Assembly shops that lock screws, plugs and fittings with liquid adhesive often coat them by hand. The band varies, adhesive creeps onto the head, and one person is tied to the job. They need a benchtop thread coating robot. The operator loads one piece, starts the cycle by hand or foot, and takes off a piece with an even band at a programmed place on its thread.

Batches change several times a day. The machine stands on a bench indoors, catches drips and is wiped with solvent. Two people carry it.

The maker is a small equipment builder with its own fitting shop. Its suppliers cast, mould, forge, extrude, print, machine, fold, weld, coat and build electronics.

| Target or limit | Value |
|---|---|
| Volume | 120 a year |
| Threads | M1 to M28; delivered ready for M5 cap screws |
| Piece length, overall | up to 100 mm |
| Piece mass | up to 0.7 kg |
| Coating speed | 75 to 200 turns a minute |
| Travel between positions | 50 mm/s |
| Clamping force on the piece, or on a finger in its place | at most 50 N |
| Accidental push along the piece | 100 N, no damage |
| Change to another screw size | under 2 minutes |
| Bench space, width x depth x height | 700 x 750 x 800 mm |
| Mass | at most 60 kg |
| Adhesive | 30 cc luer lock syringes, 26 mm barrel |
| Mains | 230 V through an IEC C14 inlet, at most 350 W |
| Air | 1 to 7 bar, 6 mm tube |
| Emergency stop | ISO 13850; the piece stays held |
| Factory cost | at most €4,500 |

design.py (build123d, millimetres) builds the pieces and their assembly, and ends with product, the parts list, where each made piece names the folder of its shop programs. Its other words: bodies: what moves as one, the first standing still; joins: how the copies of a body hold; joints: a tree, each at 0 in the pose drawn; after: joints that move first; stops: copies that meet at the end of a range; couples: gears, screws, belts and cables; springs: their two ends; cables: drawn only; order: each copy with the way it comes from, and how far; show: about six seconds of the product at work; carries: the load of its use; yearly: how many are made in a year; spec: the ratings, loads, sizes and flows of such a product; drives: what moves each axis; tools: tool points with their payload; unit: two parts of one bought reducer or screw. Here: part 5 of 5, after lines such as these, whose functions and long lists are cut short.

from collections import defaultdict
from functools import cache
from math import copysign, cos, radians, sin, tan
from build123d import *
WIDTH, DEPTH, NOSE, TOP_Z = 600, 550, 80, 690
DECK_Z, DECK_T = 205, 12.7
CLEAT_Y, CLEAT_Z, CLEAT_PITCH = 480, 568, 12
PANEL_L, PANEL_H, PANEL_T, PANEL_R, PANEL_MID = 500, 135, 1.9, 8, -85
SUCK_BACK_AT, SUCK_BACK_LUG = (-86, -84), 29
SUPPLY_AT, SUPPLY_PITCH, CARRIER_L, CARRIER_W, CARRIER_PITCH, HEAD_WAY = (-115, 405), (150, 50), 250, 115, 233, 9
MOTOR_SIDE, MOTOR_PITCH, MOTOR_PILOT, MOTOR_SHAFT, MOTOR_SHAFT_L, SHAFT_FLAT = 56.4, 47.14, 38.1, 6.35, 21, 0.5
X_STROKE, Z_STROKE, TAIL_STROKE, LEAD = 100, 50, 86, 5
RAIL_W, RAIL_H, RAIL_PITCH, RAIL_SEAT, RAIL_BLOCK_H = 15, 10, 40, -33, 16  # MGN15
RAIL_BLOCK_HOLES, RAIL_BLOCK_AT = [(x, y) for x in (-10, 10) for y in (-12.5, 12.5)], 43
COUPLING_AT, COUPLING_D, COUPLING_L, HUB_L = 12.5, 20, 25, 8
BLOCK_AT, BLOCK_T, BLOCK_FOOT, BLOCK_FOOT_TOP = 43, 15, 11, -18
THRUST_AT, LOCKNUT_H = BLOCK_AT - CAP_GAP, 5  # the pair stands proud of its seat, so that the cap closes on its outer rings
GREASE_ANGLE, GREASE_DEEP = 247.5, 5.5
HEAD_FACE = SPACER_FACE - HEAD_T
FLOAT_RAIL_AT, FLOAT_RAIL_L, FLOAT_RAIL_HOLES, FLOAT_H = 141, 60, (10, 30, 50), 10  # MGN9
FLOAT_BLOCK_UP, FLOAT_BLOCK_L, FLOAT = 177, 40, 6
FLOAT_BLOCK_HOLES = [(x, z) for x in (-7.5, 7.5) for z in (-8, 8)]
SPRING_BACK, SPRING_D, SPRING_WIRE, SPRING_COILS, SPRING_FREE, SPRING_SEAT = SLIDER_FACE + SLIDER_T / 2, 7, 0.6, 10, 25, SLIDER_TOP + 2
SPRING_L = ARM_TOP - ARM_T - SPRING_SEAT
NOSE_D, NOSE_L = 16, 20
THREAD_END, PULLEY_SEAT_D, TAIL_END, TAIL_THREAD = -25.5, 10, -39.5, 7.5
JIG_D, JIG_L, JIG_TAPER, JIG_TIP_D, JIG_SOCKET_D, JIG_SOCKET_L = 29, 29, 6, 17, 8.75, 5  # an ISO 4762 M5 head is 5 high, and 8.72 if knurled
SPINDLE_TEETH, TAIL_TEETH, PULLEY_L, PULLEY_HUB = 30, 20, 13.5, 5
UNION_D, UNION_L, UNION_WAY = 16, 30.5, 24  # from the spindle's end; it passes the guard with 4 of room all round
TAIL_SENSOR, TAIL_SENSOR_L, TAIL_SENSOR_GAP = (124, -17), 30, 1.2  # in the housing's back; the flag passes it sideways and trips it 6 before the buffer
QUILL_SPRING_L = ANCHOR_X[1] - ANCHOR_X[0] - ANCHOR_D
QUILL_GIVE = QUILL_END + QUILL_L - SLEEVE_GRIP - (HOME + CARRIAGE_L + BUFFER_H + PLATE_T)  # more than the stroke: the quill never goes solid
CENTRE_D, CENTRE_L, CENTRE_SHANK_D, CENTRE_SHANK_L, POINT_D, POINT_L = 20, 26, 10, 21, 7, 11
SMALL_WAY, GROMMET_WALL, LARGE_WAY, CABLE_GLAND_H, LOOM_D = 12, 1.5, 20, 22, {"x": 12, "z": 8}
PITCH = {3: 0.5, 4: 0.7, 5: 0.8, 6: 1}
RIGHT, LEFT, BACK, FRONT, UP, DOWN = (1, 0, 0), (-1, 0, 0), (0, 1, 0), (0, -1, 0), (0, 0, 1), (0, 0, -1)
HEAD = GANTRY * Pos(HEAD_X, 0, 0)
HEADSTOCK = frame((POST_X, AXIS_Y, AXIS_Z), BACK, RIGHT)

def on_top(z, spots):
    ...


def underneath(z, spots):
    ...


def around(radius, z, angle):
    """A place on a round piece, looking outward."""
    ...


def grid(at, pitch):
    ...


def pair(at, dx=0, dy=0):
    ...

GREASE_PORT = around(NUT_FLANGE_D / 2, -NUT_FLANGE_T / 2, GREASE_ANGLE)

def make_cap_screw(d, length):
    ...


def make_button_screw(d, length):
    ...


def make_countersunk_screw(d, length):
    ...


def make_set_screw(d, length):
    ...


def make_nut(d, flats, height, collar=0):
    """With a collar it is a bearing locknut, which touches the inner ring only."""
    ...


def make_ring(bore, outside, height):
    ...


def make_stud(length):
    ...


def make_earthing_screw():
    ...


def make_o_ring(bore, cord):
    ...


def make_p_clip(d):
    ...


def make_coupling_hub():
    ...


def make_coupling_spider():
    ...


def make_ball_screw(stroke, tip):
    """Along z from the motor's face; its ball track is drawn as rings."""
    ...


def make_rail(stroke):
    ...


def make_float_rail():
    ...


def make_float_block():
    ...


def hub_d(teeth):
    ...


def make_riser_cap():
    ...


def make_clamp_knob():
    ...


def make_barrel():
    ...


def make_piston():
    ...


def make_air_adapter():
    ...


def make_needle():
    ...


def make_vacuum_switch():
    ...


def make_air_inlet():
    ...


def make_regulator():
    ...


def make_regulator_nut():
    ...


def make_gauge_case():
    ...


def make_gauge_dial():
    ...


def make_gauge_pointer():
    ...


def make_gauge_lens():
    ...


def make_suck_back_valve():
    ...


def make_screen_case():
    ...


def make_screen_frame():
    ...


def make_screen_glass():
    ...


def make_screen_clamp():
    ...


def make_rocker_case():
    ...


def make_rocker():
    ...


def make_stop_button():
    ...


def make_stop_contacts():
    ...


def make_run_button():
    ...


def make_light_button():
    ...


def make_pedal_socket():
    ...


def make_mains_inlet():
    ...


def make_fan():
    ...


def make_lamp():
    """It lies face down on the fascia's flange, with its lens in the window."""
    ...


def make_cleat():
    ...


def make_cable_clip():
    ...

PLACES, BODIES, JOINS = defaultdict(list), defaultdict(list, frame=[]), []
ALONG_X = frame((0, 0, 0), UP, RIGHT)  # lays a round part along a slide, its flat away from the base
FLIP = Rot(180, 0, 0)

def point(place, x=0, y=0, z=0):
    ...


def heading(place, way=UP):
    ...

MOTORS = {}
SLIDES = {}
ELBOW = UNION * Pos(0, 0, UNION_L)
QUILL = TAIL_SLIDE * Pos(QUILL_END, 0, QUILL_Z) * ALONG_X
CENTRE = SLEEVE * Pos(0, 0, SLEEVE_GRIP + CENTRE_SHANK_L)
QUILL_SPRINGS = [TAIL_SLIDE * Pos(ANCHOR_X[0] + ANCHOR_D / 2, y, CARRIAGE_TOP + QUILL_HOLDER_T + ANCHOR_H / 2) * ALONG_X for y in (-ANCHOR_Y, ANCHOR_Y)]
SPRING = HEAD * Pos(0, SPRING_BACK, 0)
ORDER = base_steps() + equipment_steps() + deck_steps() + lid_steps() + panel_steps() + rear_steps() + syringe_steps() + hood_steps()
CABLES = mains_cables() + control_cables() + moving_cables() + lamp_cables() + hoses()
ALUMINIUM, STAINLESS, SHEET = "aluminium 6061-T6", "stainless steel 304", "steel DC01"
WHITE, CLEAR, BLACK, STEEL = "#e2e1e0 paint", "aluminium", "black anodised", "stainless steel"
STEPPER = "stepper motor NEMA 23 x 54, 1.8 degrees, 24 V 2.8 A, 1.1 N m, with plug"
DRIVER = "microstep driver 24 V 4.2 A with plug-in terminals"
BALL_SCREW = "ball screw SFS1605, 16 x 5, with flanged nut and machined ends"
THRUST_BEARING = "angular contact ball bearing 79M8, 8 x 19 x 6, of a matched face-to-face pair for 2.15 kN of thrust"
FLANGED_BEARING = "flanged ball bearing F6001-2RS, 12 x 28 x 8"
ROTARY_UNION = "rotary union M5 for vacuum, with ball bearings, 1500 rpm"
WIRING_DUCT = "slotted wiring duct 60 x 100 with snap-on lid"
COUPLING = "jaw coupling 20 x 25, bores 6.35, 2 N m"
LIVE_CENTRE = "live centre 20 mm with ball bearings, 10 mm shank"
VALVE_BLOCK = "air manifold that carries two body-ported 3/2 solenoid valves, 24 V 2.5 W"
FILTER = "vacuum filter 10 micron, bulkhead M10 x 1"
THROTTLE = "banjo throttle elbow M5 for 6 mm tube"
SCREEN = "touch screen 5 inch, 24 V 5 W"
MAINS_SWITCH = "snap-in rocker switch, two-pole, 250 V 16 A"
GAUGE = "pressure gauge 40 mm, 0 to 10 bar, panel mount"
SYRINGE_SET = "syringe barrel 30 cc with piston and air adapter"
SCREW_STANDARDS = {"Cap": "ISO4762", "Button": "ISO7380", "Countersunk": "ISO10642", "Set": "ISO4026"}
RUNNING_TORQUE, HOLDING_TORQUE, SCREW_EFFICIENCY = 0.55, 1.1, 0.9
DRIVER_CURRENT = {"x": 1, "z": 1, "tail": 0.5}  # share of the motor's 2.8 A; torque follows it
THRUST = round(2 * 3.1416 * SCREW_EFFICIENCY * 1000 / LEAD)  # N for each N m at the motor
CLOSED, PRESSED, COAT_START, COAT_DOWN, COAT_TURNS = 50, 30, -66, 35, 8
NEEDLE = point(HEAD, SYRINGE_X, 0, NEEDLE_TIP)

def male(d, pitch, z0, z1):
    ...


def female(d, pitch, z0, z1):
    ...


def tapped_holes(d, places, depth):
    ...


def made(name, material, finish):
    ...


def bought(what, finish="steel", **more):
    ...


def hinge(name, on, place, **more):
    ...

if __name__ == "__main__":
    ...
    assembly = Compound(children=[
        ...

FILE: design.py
        *[place * make_riser_cap() for place in PLACES["Riser cap"]],  # Riser cap
        PLACES["Clamp knob"][0] * make_clamp_knob(),  # Clamp knob-1
        PLACES["X rail"][0] * make_rail(X_STROKE),  # X rail-1
        PLACES["X ball screw"][0] * make_ball_screw(X_STROKE, COUPLING_AT + COUPLING_L - HUB_L - 1),  # X ball screw-1
        *[place * make_coupling_hub() for place in PLACES["Coupling hub"]],  # Coupling hub
        *[place * make_coupling_spider() for place in PLACES["Coupling spider"]],  # Coupling spider
        *[place * make_p_clip(3) for place in PLACES["X cable clip"]],  # X cable clip
        PLACES["Z rail"][0] * make_rail(Z_STROKE),  # Z rail-1
        PLACES["Z ball screw"][0] * make_ball_screw(Z_STROKE, COUPLING_AT + COUPLING_L - HUB_L - 1),  # Z ball screw-1
        *[place * make_p_clip(LOOM_D["z"]) for place in PLACES["Z cable clip"]],  # Z cable clip
        PLACES["Float rail"][0] * make_float_rail(),  # Float rail-1
        PLACES["Float block"][0] * make_float_block(),  # Float block-1
        PLACES["Thin nut M4"][0] * make_nut(4, 7, 2),  # Thin nut M4-1
        PLACES["Panel stud"][0] * make_stud(12),  # Panel stud-1
        PLACES["Screen case"][0] * make_screen_case(),  # Screen case-1
        PLACES["Screen frame"][0] * make_screen_frame(),  # Screen frame-1
        PLACES["Screen glass"][0] * make_screen_glass(),  # Screen glass-1
        *[place * make_screen_clamp() for place in PLACES["Screen clamp"]],  # Screen clamp
        PLACES["Mains switch"][0] * make_rocker_case(),  # Mains switch-1
        PLACES["Rocker"][0] * make_rocker(),  # Rocker-1
        PLACES["Gauge case"][0] * make_gauge_case(),  # Gauge case-1
        PLACES["Gauge dial"][0] * make_gauge_dial(),  # Gauge dial-1
        PLACES["Gauge lens"][0] * make_gauge_lens(),  # Gauge lens-1
        PLACES["Gauge pointer"][0] * make_gauge_pointer(),  # Gauge pointer-1
        PLACES["Gauge nut"][0] * make_ring(42, 50, 5),  # Gauge nut-1
        PLACES["Regulator"][0] * make_regulator(),  # Regulator-1
        PLACES["Regulator nut"][0] * make_regulator_nut(),  # Regulator nut-1
        PLACES["Suck back valve"][0] * make_suck_back_valve(),  # Suck back valve-1
        PLACES["Panel nut M12"][0] * make_nut(12, 16, 3),  # Panel nut M12-1
        PLACES["Stop disc"][0] * make_ring(22.3, 44, 0.8),  # Stop disc-1
        PLACES["Stop button"][0] * make_stop_button(),  # Stop button-1
        PLACES["Stop contacts"][0] * make_stop_contacts(),  # Stop contacts-1
        PLACES["Run button"][0] * make_run_button(),  # Run button-1
        *[place * make_nut(16, 19, 3) for place in PLACES["Panel nut M16"]],  # Panel nut M16
        PLACES["Vacuum switch"][0] * make_vacuum_switch(),  # Vacuum switch-1
        PLACES["Mains inlet"][0] * make_mains_inlet(),  # Mains inlet-1
        *[place * make_nut(3, 5.5, 2.4) for place in PLACES["Nut M3"]],  # Nut M3
        PLACES["Fan"][0] * make_fan(),  # Fan-1
        PLACES["Air inlet"][0] * make_air_inlet(),  # Air inlet-1
        PLACES["Panel nut M14"][0] * make_nut(14, 17, 3),  # Panel nut M14-1
        PLACES["Pedal socket"][0] * make_pedal_socket(),  # Pedal socket-1
        PLACES["Barrel"][0] * make_barrel(),  # Barrel-1
        PLACES["Piston"][0] * make_piston(),  # Piston-1
        PLACES["Air adapter"][0] * make_air_adapter(),  # Air adapter-1
        PLACES["Adapter seal"][0] * make_o_ring(19, 2),  # Adapter seal-1
        PLACES["Hose coupler"][0] * make_ring(2.5, 7, 9),  # Hose coupler-1
        PLACES["Needle"][0] * make_needle(),  # Needle-1
        PLACES["Light button"][0] * make_light_button(),  # Light button-1
        PLACES["Lamp"][0] * make_lamp(),  # Lamp-1
        *[place * make_earthing_screw() for place in PLACES["Earthing screw"]],  # Earthing screw
        PLACES["Cable cleat"][0] * make_cleat(),  # Cable cleat-1
        *[place * make_cable_clip() for place in PLACES["Cable clip"]],  # Cable clip
        *[place * make_button_screw(3, 6) for place in PLACES["Button screw M3x6"]],  # Button screw M3x6
        *[place * make_button_screw(3, 8) for place in PLACES["Button screw M3x8"]],  # Button screw M3x8
        *[place * make_button_screw(3, 10) for place in PLACES["Button screw M3x10"]],  # Button screw M3x10
        *[place * make_button_screw(3, 25) for place in PLACES["Button screw M3x25"]],  # Button screw M3x25
        *[place * make_button_screw(4, 6) for place in PLACES["Button screw M4x6"]],  # Button screw M4x6
        *[place * make_button_screw(4, 8) for place in PLACES["Button screw M4x8"]],  # Button screw M4x8
        *[place * make_button_screw(4, 16) for place in PLACES["Button screw M4x16"]],  # Button screw M4x16
        *[place * make_button_screw(4, 30) for place in PLACES["Button screw M4x30"]],  # Button screw M4x30
        PLACES["Button screw M5x8"][0] * make_button_screw(5, 8),  # Button screw M5x8-1
        *[place * make_button_screw(5, 20) for place in PLACES["Button screw M5x20"]],  # Button screw M5x20
        *[place * make_cap_screw(3, 8) for place in PLACES["Cap screw M3x8"]],  # Cap screw M3x8
        *[place * make_cap_screw(3, 10) for place in PLACES["Cap screw M3x10"]],  # Cap screw M3x10
        *[place * make_cap_screw(3, 12) for place in PLACES["Cap screw M3x12"]],  # Cap screw M3x12
        *[place * make_cap_screw(3, 16) for place in PLACES["Cap screw M3x16"]],  # Cap screw M3x16
        *[place * make_cap_screw(3, 30) for place in PLACES["Cap screw M3x30"]],  # Cap screw M3x30
        *[place * make_cap_screw(4, 8) for place in PLACES["Cap screw M4x8"]],  # Cap screw M4x8
        *[place * make_cap_screw(4, 10) for place in PLACES["Cap screw M4x10"]],  # Cap screw M4x10
        *[place * make_cap_screw(4, 12) for place in PLACES["Cap screw M4x12"]],  # Cap screw M4x12
        *[place * make_cap_screw(4, 16) for place in PLACES["Cap screw M4x16"]],  # Cap screw M4x16
        *[place * make_cap_screw(4, 20) for place in PLACES["Cap screw M4x20"]],  # Cap screw M4x20
        *[place * make_cap_screw(4, 25) for place in PLACES["Cap screw M4x25"]],  # Cap screw M4x25
        PLACES["Cap screw M4x40"][0] * make_cap_screw(4, 40),  # Cap screw M4x40-1
        *[place * make_cap_screw(5, 16) for place in PLACES["Cap screw M5x16"]],  # Cap screw M5x16
        *[place * make_cap_screw(6, 20) for place in PLACES["Cap screw M6x20"]],  # Cap screw M6x20
        *[place * make_cap_screw(6, 25) for place in PLACES["Cap screw M6x25"]],  # Cap screw M6x25
        *[place * make_cap_screw(6, 35) for place in PLACES["Cap screw M6x35"]],  # Cap screw M6x35
        *[place * make_countersunk_screw(5, 20) for place in PLACES["Countersunk screw M5x20"]],  # Countersunk screw M5x20
        *[place * make_set_screw(3, 4) for place in PLACES["Set screw M3x4"]],  # Set screw M3x4
        *[place * make_set_screw(3, 6) for place in PLACES["Set screw M3x6"]],  # Set screw M3x6
        PLACES["Set screw M3x8"][0] * make_set_screw(3, 8),  # Set screw M3x8-1
        *[place * make_set_screw(4, 4) for place in PLACES["Set screw M4x4"]],  # Set screw M4x4
        PLACES["Set screw M4x6"][0] * make_set_screw(4, 6),  # Set screw M4x6-1
        PLACES["Set screw M4x8"][0] * make_set_screw(4, 8),  # Set screw M4x8-1
    ])

product = {
    "name": "Benchtop thread coating robot",
    "yearly": 120,
    "pieces": {
        **made("Floor", SHEET, WHITE),
        **made("Base side", SHEET, WHITE),
        **made("Apron", SHEET, WHITE),
        **made("Slope plate", SHEET, WHITE),
        **made("Equipment plate", "galvanised steel DX51D", "zinc steel"),
        **made("Supply carrier", "galvanised steel DX51D", "zinc steel"),
        **made("Interface board", "FR4", "green plastic"),
        **made("Deck", ALUMINIUM, CLEAR),
        **made("Post", ALUMINIUM, CLEAR),
        **made("Spindle", "stainless steel 303", STEEL),
        **made("Bearing spacer", "stainless steel 303", STEEL),
        **made("Motor arm", ALUMINIUM, CLEAR),
        **made("Belt guard", ALUMINIUM, "nickel"),
        **made("Motor cover", STAINLESS, STEEL),
        **made("Collar", "brass C360", "brass"),
        **made("Jig", "acetal (POM)", "black plastic"),
        **made("Tail base", ALUMINIUM, CLEAR),
        **made("Tail drive plate", ALUMINIUM, CLEAR),
        **made("Carriage", ALUMINIUM, BLACK),
        **made("Bearing cap", "mild steel S235", "blackened steel"),
        **made("Tail front plate", ALUMINIUM, CLEAR),
        **made("Quill holder", ALUMINIUM, CLEAR),
        **made("Quill yoke", ALUMINIUM, CLEAR),
        **made("Quill spring", "spring steel", "steel"),
        **made("Quill sleeve", "brass C360", "brass"),
        **made("Tail back", STAINLESS, STEEL),
        **made("Tail housing", STAINLESS, STEEL),
        **made("Tail belt cover", STAINLESS, STEEL),
        **made("Riser plate", ALUMINIUM, CLEAR),
        **made("Table", ALUMINIUM, CLEAR),
        **made("Stand foot", ALUMINIUM, CLEAR),
        **made("Upright", ALUMINIUM, CLEAR),
        **made("X base", ALUMINIUM, CLEAR),
        **made("Bearing block", ALUMINIUM, BLACK),
        **made("End plate", ALUMINIUM, BLACK),
        **made("Motor plate", ALUMINIUM, BLACK),
        **made("Flag", "galvanised steel DX51D", "zinc steel"),
        **made("Sensor bracket", ALUMINIUM, CLEAR),
        **made("Cross plate", ALUMINIUM, CLEAR),
        **made("Z base", ALUMINIUM, CLEAR),
        **made("Head spacer", ALUMINIUM, CLEAR),
        **made("Head plate", ALUMINIUM, CLEAR),
        **made("Slider", ALUMINIUM, CLEAR),
        **made("Spring bracket", ALUMINIUM, CLEAR),
        **made("Float spring", STAINLESS, STEEL),
        **made("Holder", ALUMINIUM, CLEAR),
        **made("Syringe clamp", ALUMINIUM, CLEAR),
        **made("Syringe rest", ALUMINIUM, CLEAR),
        **made("Panel", "aluminium 5052-H32", "#1b1c22 paint"),
        **made("Rear cover", SHEET, WHITE),
        **made("Hood", SHEET, WHITE),
        **made("Hood back", SHEET, WHITE),
        **made("Fascia", SHEET, WHITE),
        "Clinch nut M6": bought("CLINCH M6", "zinc steel"),
        "Standoff M4": bought("STANDOFF M4x10", "zinc steel"),
        "Earth stud": bought("STUD M4x12", "zinc steel"),
        "Clinch nut M5": bought("CLINCH M5", "zinc steel"),
        "Clinch nut M4": bought("CLINCH M4", "zinc steel"),
        "Foot": bought("rubber machine foot 30 x 12 with M6 stud", "black rubber", grams=18, threads=[male(6, 1, 0, 10)]),
        "Toothed washer": bought("toothed lock washer DIN 6798 A 4.3", "zinc steel"),
        "Earth lug": bought("ring terminal M4 for earth wires", "tin", material="copper", grams=1),
        "Nut M4": bought("ISO4032 M4", STEEL),
        "Standoff M3": bought("STANDOFF M3x8", "zinc steel"),
        "Power supply": bought("enclosed power supply, 100-240 V AC to 24 V DC 300 W", "aluminium", grams=900, threads=tapped_holes(4, underneath(0, grid((0, 0), SUPPLY_PITCH)), 6)),
        "DIN rail": bought("DIN rail TS35 x 7.5, 320 long", "zinc steel", grams=105),
        "PLC": bought("PLC 24 V DC 6 W, 14 inputs, 10 transistor outputs, 4 pulse axes, with DIN rail clip", "#d8d8d2 plastic", grams=480),
        "Stop relay": bought("two-channel safety relay 24 V DC with monitored reset, force-guided contacts 3 NO 8 A and 1 NC, with DIN rail clip", "#f0c020 plastic", grams=190),
        "Terminal row": bought("terminal block row, 10 x 2.5 mm2 24 A, with fuses 1 A, 3 x 2 A and 2 x 6.3 A, two NTC inrush limiters and DIN rail clip", "grey plastic", grams=130),
        "Stepper driver": bought(DRIVER, "black paint", grams=260),
        "Driver plug": bought(DRIVER, "#3f9e5a plastic", grams=10),
        "Valve manifold": bought(VALVE_BLOCK, "aluminium", grams=110),
        "Solenoid valve": bought(VALVE_BLOCK, "black plastic", grams=110),
        "Ejector": bought("vacuum ejector 0.7 mm nozzle with silencer", "dark grey plastic", grams=40),
        "Wiring duct": bought(WIRING_DUCT, "grey plastic", material="PVC", grams=115),
        "Duct lid": bought(WIRING_DUCT, "grey plastic", material="PVC", grams=42),
        "Wire saddle": bought("self-adhesive locking wire saddle 19 x 19, for 14 mm bundles", "white plastic", material="PA6", grams=2),
        "Dowel 5x16": bought("ISO2338 5x16"),
        "Dowel 10x16": bought("ISO2338 10x16"),
        "Dowel 10x24": bought("ISO2338 10x24"),
        "Grommet": bought("cable grommet 12 x 9", "black rubber", material="rubber NBR", grams=1),
        "X cable gland": bought("cable gland M20 x 1.5 for 6 to 12 mm", "black plastic", material="PA6", grams=11, threads=[male(LARGE_WAY, 1.5, 0, -10)]),
        "Z cable gland": bought("cable gland M20 x 1.5 for 6 to 12 mm", "black plastic", material="PA6", grams=11, threads=[male(LARGE_WAY, 1.5, 0, -10)]),
        "Vacuum filter": bought(FILTER, "aluminium", grams=30, threads=[male(10, 1, 0, -DECK_T - 4)]),
        "Filter fitting": bought(FILTER, "black plastic", grams=2),
        "Standpipe": bought("bulkhead extension fitting M8 x 1, with a barb for 6 x 4 tube below and a push-in for 4 mm above", "nickel", grams=30, threads=[male(8, 1, 0, -DECK_T - 2)]),
        "Nose bearing outer": bought("BEARING 6001"),
        "Nose bearing inner": bought("BEARING 6001"),
        "Spindle bearing outer": bought(FLANGED_BEARING, "steel", grams=17),
        "Spindle bearing inner": bought(FLANGED_BEARING, "steel", grams=7),
        "Wave washer": bought("wave washer 22 x 27.6 for bearing preload, 5 free height, 80 N at 3", "blackened steel", material="spring steel", grams=1),
        "Locknut M12": bought("bearing locknut M12 x 1, self-locking", "blackened steel", grams=6, threads=[female(12, 1, 0, 6)]),
        "Motor front cap": bought(STEPPER, "aluminium", grams=70),
        "Motor stator": bought(STEPPER, "black paint", grams=380),
        "Motor rear cap": bought(STEPPER, "aluminium", grams=68),
        "Motor plug": bought(STEPPER, "black plastic", grams=2),
        "Motor rotor": bought(STEPPER, "steel", grams=180),
        "Spindle pulley": bought("timing pulley HTD 3M, 30 teeth, bore 10", "aluminium", grams=18, threads=tapped_holes(3, [around(hub_d(SPINDLE_TEETH) / 2, PULLEY_HUB / 2, 0)], (hub_d(SPINDLE_TEETH) - PULLEY_SEAT_D) / 2)),
        "Spindle motor pulley": bought("timing pulley HTD 3M, 30 teeth, bore 6.35", "aluminium", grams=20, threads=tapped_holes(3, [around(hub_d(SPINDLE_TEETH) / 2, PULLEY_HUB / 2, 0)], (hub_d(SPINDLE_TEETH) - MOTOR_SHAFT) / 2)),
        "Spindle belt": bought("timing belt HTD 342-3M-6", "black rubber", material="rubber CR", grams=5),
        "Union stem": bought(ROTARY_UNION, STEEL, grams=10, threads=[male(5, PITCH[5], 0, -6)]),
        "Union body": bought(ROTARY_UNION, "nickel", grams=28, threads=[female(5, PITCH[5], UNION_L, UNION_L - 7)]),
        "Union ring": bought("sponge rubber ring 15.5 x 24 x 4.5", "black rubber", material="foam", grams=0.3),
        "Elbow stem": bought(THROTTLE, "brass", grams=7, threads=[male(5, 0.8, 0, -5)]),
        "Elbow body": bought(THROTTLE, "black plastic", grams=4),
        "Target screw": bought("ISO4762 M4x5", "zinc steel"),
        "Square sensor": bought("inductive proximity switch SN04-N, 24 V NPN, 4 mm", "#3fb0e0 plastic", grams=20),
        "Jig seal": bought("ORING 5.5x1.5", "black rubber", material="rubber FKM"),
        "Tail rail": bought("MGN15 linear guide rail, cut to length", "steel", grams=165),
        "Rail block": bought("MGN15C linear guide block with recirculating balls", "steel", grams=59, threads=tapped_holes(3, on_top(RAIL_BLOCK_H, RAIL_BLOCK_HOLES), 4)),
        "Tail ball screw": bought(BALL_SCREW, "steel", grams=245, threads=[male(8, 1, THRUST_AT - LOCKNUT_H, THRUST_AT + 1.5)]),
        "Ball nut": bought(BALL_SCREW, "steel", grams=180, threads=tapped_holes(6, [GREASE_PORT], GREASE_DEEP)),
        "Grease plug": bought("brass screw plug M6 x 6", "brass", material="brass C360", grams=1, threads=[male(6, PITCH[6], 0, -6)]),
        "Thrust bearing outer": bought(THRUST_BEARING, "steel", grams=5),
        "Thrust bearing inner": bought(THRUST_BEARING, "steel", grams=2),
        "Buffer": bought("FOOT 8x4", "black rubber"),
        "Dowel 3x10": bought("ISO2338 3x10"),
        "Dowel 3x8": bought("ISO2338 3x8"),
        "Locknut M8": bought("bearing locknut M8 x 1, self-locking", "blackened steel", grams=3, threads=[female(8, 1, 0, LOCKNUT_H)]),
        "End bearing outer": bought("BEARING 698"),
        "End bearing inner": bought("BEARING 698"),
        "Quill bush": bought("sintered bronze bush 12 E7 x 16 r7 x 8", "bronze", material="sintered bronze", grams=5),
        "Quill": bought("hardened and ground shaft 12 f7 x 183 with a flat", "chrome", material="hardened shaft steel", grams=162),
        "Anchor post": bought("grooved anchor post M4 for a tension spring, 6 x 15", "blackened steel", grams=4, threads=[male(4, PITCH[4], 0, -7)]),
        "Live centre": bought(LIVE_CENTRE, STEEL, grams=62),
        "Centre point": bought(LIVE_CENTRE, STEEL, grams=14),
        "Round sensor": bought("inductive proximity switch M8 x 30, 24 V NPN, 2 mm", "nickel", grams=11, threads=[male(8, 1, 0, TAIL_SENSOR_L)]),
        "Thin nut M8": bought("ISO4035 M8x1", STEEL),
        "Tail pulley": bought("timing pulley HTD 3M, 20 teeth, bore 6.35", "aluminium", grams=8, threads=tapped_holes(3, [around(hub_d(TAIL_TEETH) / 2, PULLEY_HUB / 2, 0)], (hub_d(TAIL_TEETH) - MOTOR_SHAFT) / 2)),
        "Tail belt": bought("timing belt HTD 204-3M-6", "black rubber", material="rubber CR", grams=3),
        "Riser": bought("aluminium profile 45 x 90, slot 10, 180 long", "aluminium", material="aluminium 6063-T6", grams=560),
        "Slot nut": bought("sliding nut M6 for slot 10", "zinc steel", grams=14, threads=[female(6, 1, -2, -11)]),
        "Slot strip": bought("cover strip for slot 10", "black plastic", material="PP", grams=4),
        "Riser cap": bought("end cap for profile 45 x 90", "light grey plastic", material="PA6", grams=14),
        "Clamp knob": bought("knurled thumb screw M6 x 14", STEEL, grams=24, threads=[male(6, 1, 0, -14)]),
        "X rail": bought("MGN15 linear guide rail, cut to length", "steel", grams=185),
        "X ball screw": bought(BALL_SCREW, "steel", grams=265, threads=[male(8, 1, THRUST_AT - LOCKNUT_H, THRUST_AT + 1.5)]),
        "Coupling hub": bought(COUPLING, "aluminium", grams=8, threads=tapped_holes(3, [around(COUPLING_D / 2, HUB_L / 2, 0)], (COUPLING_D - MOTOR_SHAFT) / 2)),
        "Coupling spider": bought(COUPLING, "#d8402c plastic", grams=2),
        "X cable clip": bought("P-clip for 3 mm cable", "black plastic", material="PA6", grams=0.4),
        "Z rail": bought("MGN15 linear guide rail, cut to length", "steel", grams=130),
        "Z ball screw": bought(BALL_SCREW, "steel", grams=195, threads=[male(8, 1, THRUST_AT - LOCKNUT_H, THRUST_AT + 1.5)]),
        "Z cable clip": bought("P-clip for 8 mm cable", "black plastic", material="PA6", grams=0.7),
        "Float rail": bought("MGN9 linear guide rail, 60 long", "steel", grams=23),
        "Float block": bought("MGN9H linear guide block with recirculating balls", "steel", grams=26, threads=tapped_holes(3, on_top(FLOAT_H, [(z, x) for x, z in FLOAT_BLOCK_HOLES]), 3.2)),
        "Thin nut M4": bought("ISO4035 M4", STEEL),
        "Panel stud": bought("STUD M4x12", "#1b1c22 paint"),
        "Screen case": bought(SCREEN, "#8c909b plastic", grams=330),
        "Screen frame": bought(SCREEN, "black plastic", grams=5),
        "Screen glass": bought(SCREEN, "#82858c plastic", grams=20),
        "Screen clamp": bought("mounting clip for a panel instrument", "zinc steel", grams=5, threads=[female(4, 0.7, -8, -16)]),
        "Mains switch": bought(MAINS_SWITCH, "black plastic", material="PA6", grams=12),
        "Rocker": bought(MAINS_SWITCH, "#c8201c plastic", grams=2),
        "Gauge case": bought(GAUGE, "chrome", grams=55, threads=[male(42, 1.5, 0, -22)]),
        "Gauge dial": bought(GAUGE, "white paint", grams=3),
        "Gauge lens": bought(GAUGE, "clear", grams=2),
        "Gauge pointer": bought(GAUGE, "black paint", grams=0.2),
        "Gauge nut": bought("ring nut M42 x 1.5", "black plastic", grams=4, threads=[female(42, 1.5, 0, 5)]),
        "Regulator": bought("air pressure regulator 0.2 to 7 bar with locking knob, panel mount", "black plastic", grams=190, threads=[male(30, 1.5, -PANEL_T, 8)]),
        "Regulator nut": bought("ring nut M30 x 1.5", "black plastic", grams=4, threads=[female(30, 1.5, 0, 6)]),
        "Suck back valve": bought("suck-back ejector with needle valve, panel mount", "nickel", grams=60, threads=[male(12, 1, -PANEL_T, 6), *tapped_holes(5, on_top(-PANEL_T, [(0, SUCK_BACK_LUG)]), 9)]),
        "Panel nut M12": bought("panel nut M12 x 1", "nickel", grams=3, threads=[female(12, 1, 0, 3)]),
        "Stop disc": bought("emergency stop legend disc 44", "#f0c020 plastic", grams=1),
        "Stop button": bought("emergency stop mushroom button 22 mm, twist release", "#d8303a plastic", grams=22, threads=[male(22, 1, 0.8, -14)]),
        "Stop contacts": bought("contact block with ring nut for a 22 mm button, 2 NC 24 V 6 A", "black plastic", grams=25, threads=[female(22, 1, -PANEL_T, -15)]),
        "Run button": bought("metal push button 16 mm, 2 NO 24 V 2 A", STEEL, grams=16, threads=[male(16, 1, 0, -24)]),
        "Panel nut M16": bought("panel nut M16 x 1", "nickel", grams=3, threads=[female(16, 1, 0, 3)]),
        "Vacuum switch": bought("snap-in digital vacuum switch 30 x 30, 24 V NPN", "dark grey plastic", material="PA6", grams=40),
        "Mains inlet": bought("IEC C14 mains inlet with filter and T4A fuse, 250 V", "black plastic", grams=75),
        "Nut M3": bought("ISO4032 M3", STEEL),
        "Fan": bought("fan 80 x 25, 24 V 2 W", "black plastic", grams=80),
        "Air inlet": bought("bulkhead push-in fitting for 6 mm tube", "nickel", grams=22, threads=[male(14, 1, 0, -22)]),
        "Panel nut M14": bought("panel nut M14 x 1", "nickel", grams=3, threads=[female(14, 1, 0, 3)]),
        "Pedal socket": bought("GX16 two-pin socket for the foot switch, 24 V", "nickel", grams=12, threads=[male(16, 1, 0, -14)]),
        "Barrel": bought(SYRINGE_SET, "clear", material="PP", grams=14),
        "Piston": bought(SYRINGE_SET, "white plastic", material="HDPE", grams=2),
        "Air adapter": bought(SYRINGE_SET, "black plastic", grams=14),
        "Adapter seal": bought(SYRINGE_SET, "#c8402c rubber", material="silicone", grams=1),
        "Hose coupler": bought(SYRINGE_SET, "white plastic", grams=1),
        "Needle": bought("dispensing needle 20 gauge with luer lock hub", "#e6dcc8 plastic", material="PP", grams=1),
        "Light button": bought("square latching push button 16 mm, 24 V 3 A", "light grey plastic", grams=8, threads=[male(16, 1, 0, -22)]),
        "Lamp": bought("LED bar lamp 24 V 5 W in an aluminium channel with two lugs", "white plastic", material="aluminium 6063-T6", grams=60),
        "Earthing screw": bought("button head screw M4 x 10 with a serrated flange that cuts through paint", STEEL, grams=1.6, threads=[male(4, PITCH[4], 0, -10)]),
        "Cable cleat": bought("cable cleat with two M3 inserts", "white plastic", grams=2, threads=tapped_holes(3, underneath(0, pair((0, 0), dy=CLEAT_PITCH)), 7)),
        "Cable clip": bought("self-adhesive cable clip 19 x 19", "white plastic", material="PA6", grams=1),
        **{name: bought(f"{SCREW_STANDARDS[name.split()[0]]} {name.split()[-1]}", "blackened steel" if name.startswith("Set") else STEEL) for name in PLACES if " screw M" in name},
    },
    "bodies": dict(BODIES),
    "joins": JOINS,  # besides: threadlocker on every set screw, and on every screw of the slides, the head and the spindle
    "joints": [
        hinge("spindle", "frame", HEADSTOCK),
        hinge("spindle motor", "frame", MOTORS["spindle"]["place"] * FLIP),
        *[{"name": axis, "type": "slide", "on": s["on"], "moves": f"{axis} carriage", "at": point(s["top"]), "axis": heading(s["slide"], RIGHT), "range": s["range"],
           **({"after": {"x": -40}} if axis == "z" else {})} for axis, s in SLIDES.items()],
        *[hinge(f"{axis} screw", s["on"], s["slide"] * ALONG_X * Pos(0, 0, BLOCK_AT)) for axis, s in SLIDES.items()],
        hinge("tail motor", "frame", MOTORS["tail"]["place"] * FLIP),
        {"name": "quill", "type": "slide", "on": "tail carriage", "moves": "quill", "at": point(QUILL), "axis": heading(QUILL, DOWN), "range": [0, QUILL_GIVE], "after": {"tail": TAIL_STROKE}},
        hinge("centre point", "quill", CENTRE * Pos(0, 0, CENTRE_L)),
        {"name": "float", "type": "slide", "on": "z carriage", "moves": "syringe", "at": point(HEAD, 0, HEAD_FACE, FLOAT_BLOCK_UP), "axis": heading(HEAD), "range": [0, FLOAT]},
    ],
    "stops": [
        *[{"joint": axis, "at": end, "between": copies} for axis, s in SLIDES.items() for end, copies in zip(s["range"], s["stops"])],
        {"joint": "quill", "at": 0, "between": ["Quill yoke-1", "Quill holder-1"]},
        {"joint": "quill", "at": QUILL_GIVE, "between": ["Quill sleeve-1", "Tail front plate-1"]},
        {"joint": "float", "at": 0, "between": ["Cap screw M4x40-1", "Spring bracket-1"]},
        {"joint": "float", "at": FLOAT, "between": ["Float block-1", "Spring bracket-1"]},
    ],
    "couples": [
        *[{"follows": f"{axis} screw", "drive": axis, "ratio": -360 / LEAD, "between": [s["screw"], s["nut"]], "unit": True} for axis, s in SLIDES.items()],
        {"follows": "tail motor", "drive": "tail screw", "between": ["Tail pulley-2", "Tail pulley-1"], "belt": "Tail belt-1"},
        {"follows": "spindle motor", "drive": "spindle", "between": ["Spindle motor pulley-1", "Spindle pulley-1"], "belt": "Spindle belt-1"},
    ],

    "springs": [{"copy": "Float spring-1", "from": ["syringe", point(SPRING, z=SPRING_SEAT)], "to": ["z carriage", point(SPRING, z=SPRING_SEAT + SPRING_L)]},
                *[{"copy": f"Quill spring-{k}", "from": ["quill", point(spring)], "to": ["tail carriage", point(spring, z=QUILL_SPRING_L)]} for k, spring in enumerate(QUILL_SPRINGS, 1)]],
    "drives": [
        {"joint": "spindle", "by": MOTORS["spindle"]["by"], "rated": RUNNING_TORQUE, "peak": HOLDING_TORQUE, "speed": 1200},
        *[{"joint": axis, "by": MOTORS[axis]["by"], "rated": round(THRUST * RUNNING_TORQUE * DRIVER_CURRENT[axis], -2),
           "peak": round(THRUST * HOLDING_TORQUE * DRIVER_CURRENT[axis], -2), "speed": 50} for axis in SLIDES],
    ],
    "tools": [{"on": "Needle-1", "at": NEEDLE, "payload_kg": 0.1}, {"on": "Jig-1", "at": point(HEADSTOCK, z=NOSE_L + JIG_L), "payload_kg": 0.7}],
    "carries": [{"on": ["Jig-1"], "newtons": 7}],
    # Rails
    #   230 V AC 1.5 A: fused inlet, mains switch (insulated latching receptacles), power supply (2 x 0.75 mm2), in saddles of their own on the left wall.
    #     The inlet's earth has a stud of its own in the floor; from a second stud one wire each bonds the supply, the deck, the panel and the rear cover.
    #   24 V DC 12.5 A: power supply to the terminal row (2 x 2.5 mm2); through its 2 A fuses PLC and safety relay 0.35 A, screen 0.2 A (2 x 0.5 mm2 each)
    #     and interface board 0.5 A (2 x 0.33 mm2, which its JST XH plugs take).
    #   24 V DC 8 A, switched: two branches, each through a 6.3 A fuse, an inrush limiter and a contact of the safety relay to two drivers (2 x 1 mm2 each).
    #   24 V DC 0.1 A, switched: through the 1 A fuse and the relay's third contact to the board's one JST VH plug (2 x 0.33 mm2),
    #     and on to the dose valve by its one JST PH plug (2 x 0.2 mm2); neither lead fits a plug of the unswitched 24 V.
    # Motors, 2.8 A a phase, each on a 4.2 A driver by a 4 x 0.75 mm2 cable; step and direction come from PLC axes 1 to 4.
    #   Spindle: driver 1.  X: driver 2, in the wrapped loom.  Z: driver 3, in the arched sleeve.  Tailstock: driver 4, set to 1.4 A.  None has a brake or an encoder.
    # Sensors, 24 V NPN, 3 x 0.14 mm2 to their plugs on the interface board, and by its 8-core cable to PLC inputs 0 to 4:
    #   spindle index, X home, Z home, tailstock home, vacuum switch.
    # Dose and suction valves, 0.1 A each: PLC outputs 8 and 9, through the board's plugs and flyback diodes.
    # Fan 0.08 A and lamp 0.2 A (through the light button): the board's fused 24 V.
    # Stop button: each of its two NC contacts is a channel of the safety relay, which cuts all four drivers and the dose, while the vacuum keeps its hold.
    #   The relay stays out when the button is freed, and while a contact is welded; its NC contact reports to PLC input 5.
    #   The run button's second contact resets it, and that press starts nothing.
    # Run button and foot switch: PLC inputs 6 and 7.  Screen: RS-485 to the PLC.
    # Air, 1 to 7 bar: inlet, manifold; regulator, dose valve, syringe; at rest the dose valve joins the syringe to the suck-back ejector.
    #   The suction valve feeds the vacuum ejector, which draws through filter, standpipe, rotary union, spindle and jig.
    "cables": CABLES,
    "order": ORDER,
    "show": [
        {"move": {"tail": CLOSED, "x": COAT_START}, "seconds": 1.4},
        {"move": {"tail": CLOSED + PRESSED, "quill": PRESSED}, "seconds": 0.7},
        {"move": {"z": COAT_DOWN}, "seconds": 0.7},
        {"move": {"spindle": -360 * COAT_TURNS, "centre point": 360 * COAT_TURNS, "x": COAT_START + COAT_TURNS * PITCH[5]}, "seconds": 2.4, "steady": True},
        {"move": {"z": 0}, "seconds": 0.7},
        {"move": {"tail": CLOSED, "quill": 0}, "seconds": 0.7},
        {"move": {"tail": 0, "x": 0}, "seconds": 1.4},
    ],
    "spec": {
        "size": [WIDTH, NOSE + DEPTH, TOP_Z],  # the case on its feet; louvres, knobs and rear fittings stand up to 9 beyond it
        "grams": 52000,
        "volts": 230,
        "watts": 350,
        "loads": [{"on": "Jig-1", "newtons": 100, "way": list(LEFT), "at": point(HEADSTOCK, z=NOSE_L + JIG_L)}],
        "flows": [{"of": "air", "bar": 0.8, "in": point(HEADSTOCK, z=NOSE_L + JIG_L - JIG_SOCKET_L - 3), "out": point(ELBOW, 11, 0, 8), "bore": 2}],  # 0.8 bar below the room's pressure
    },
}
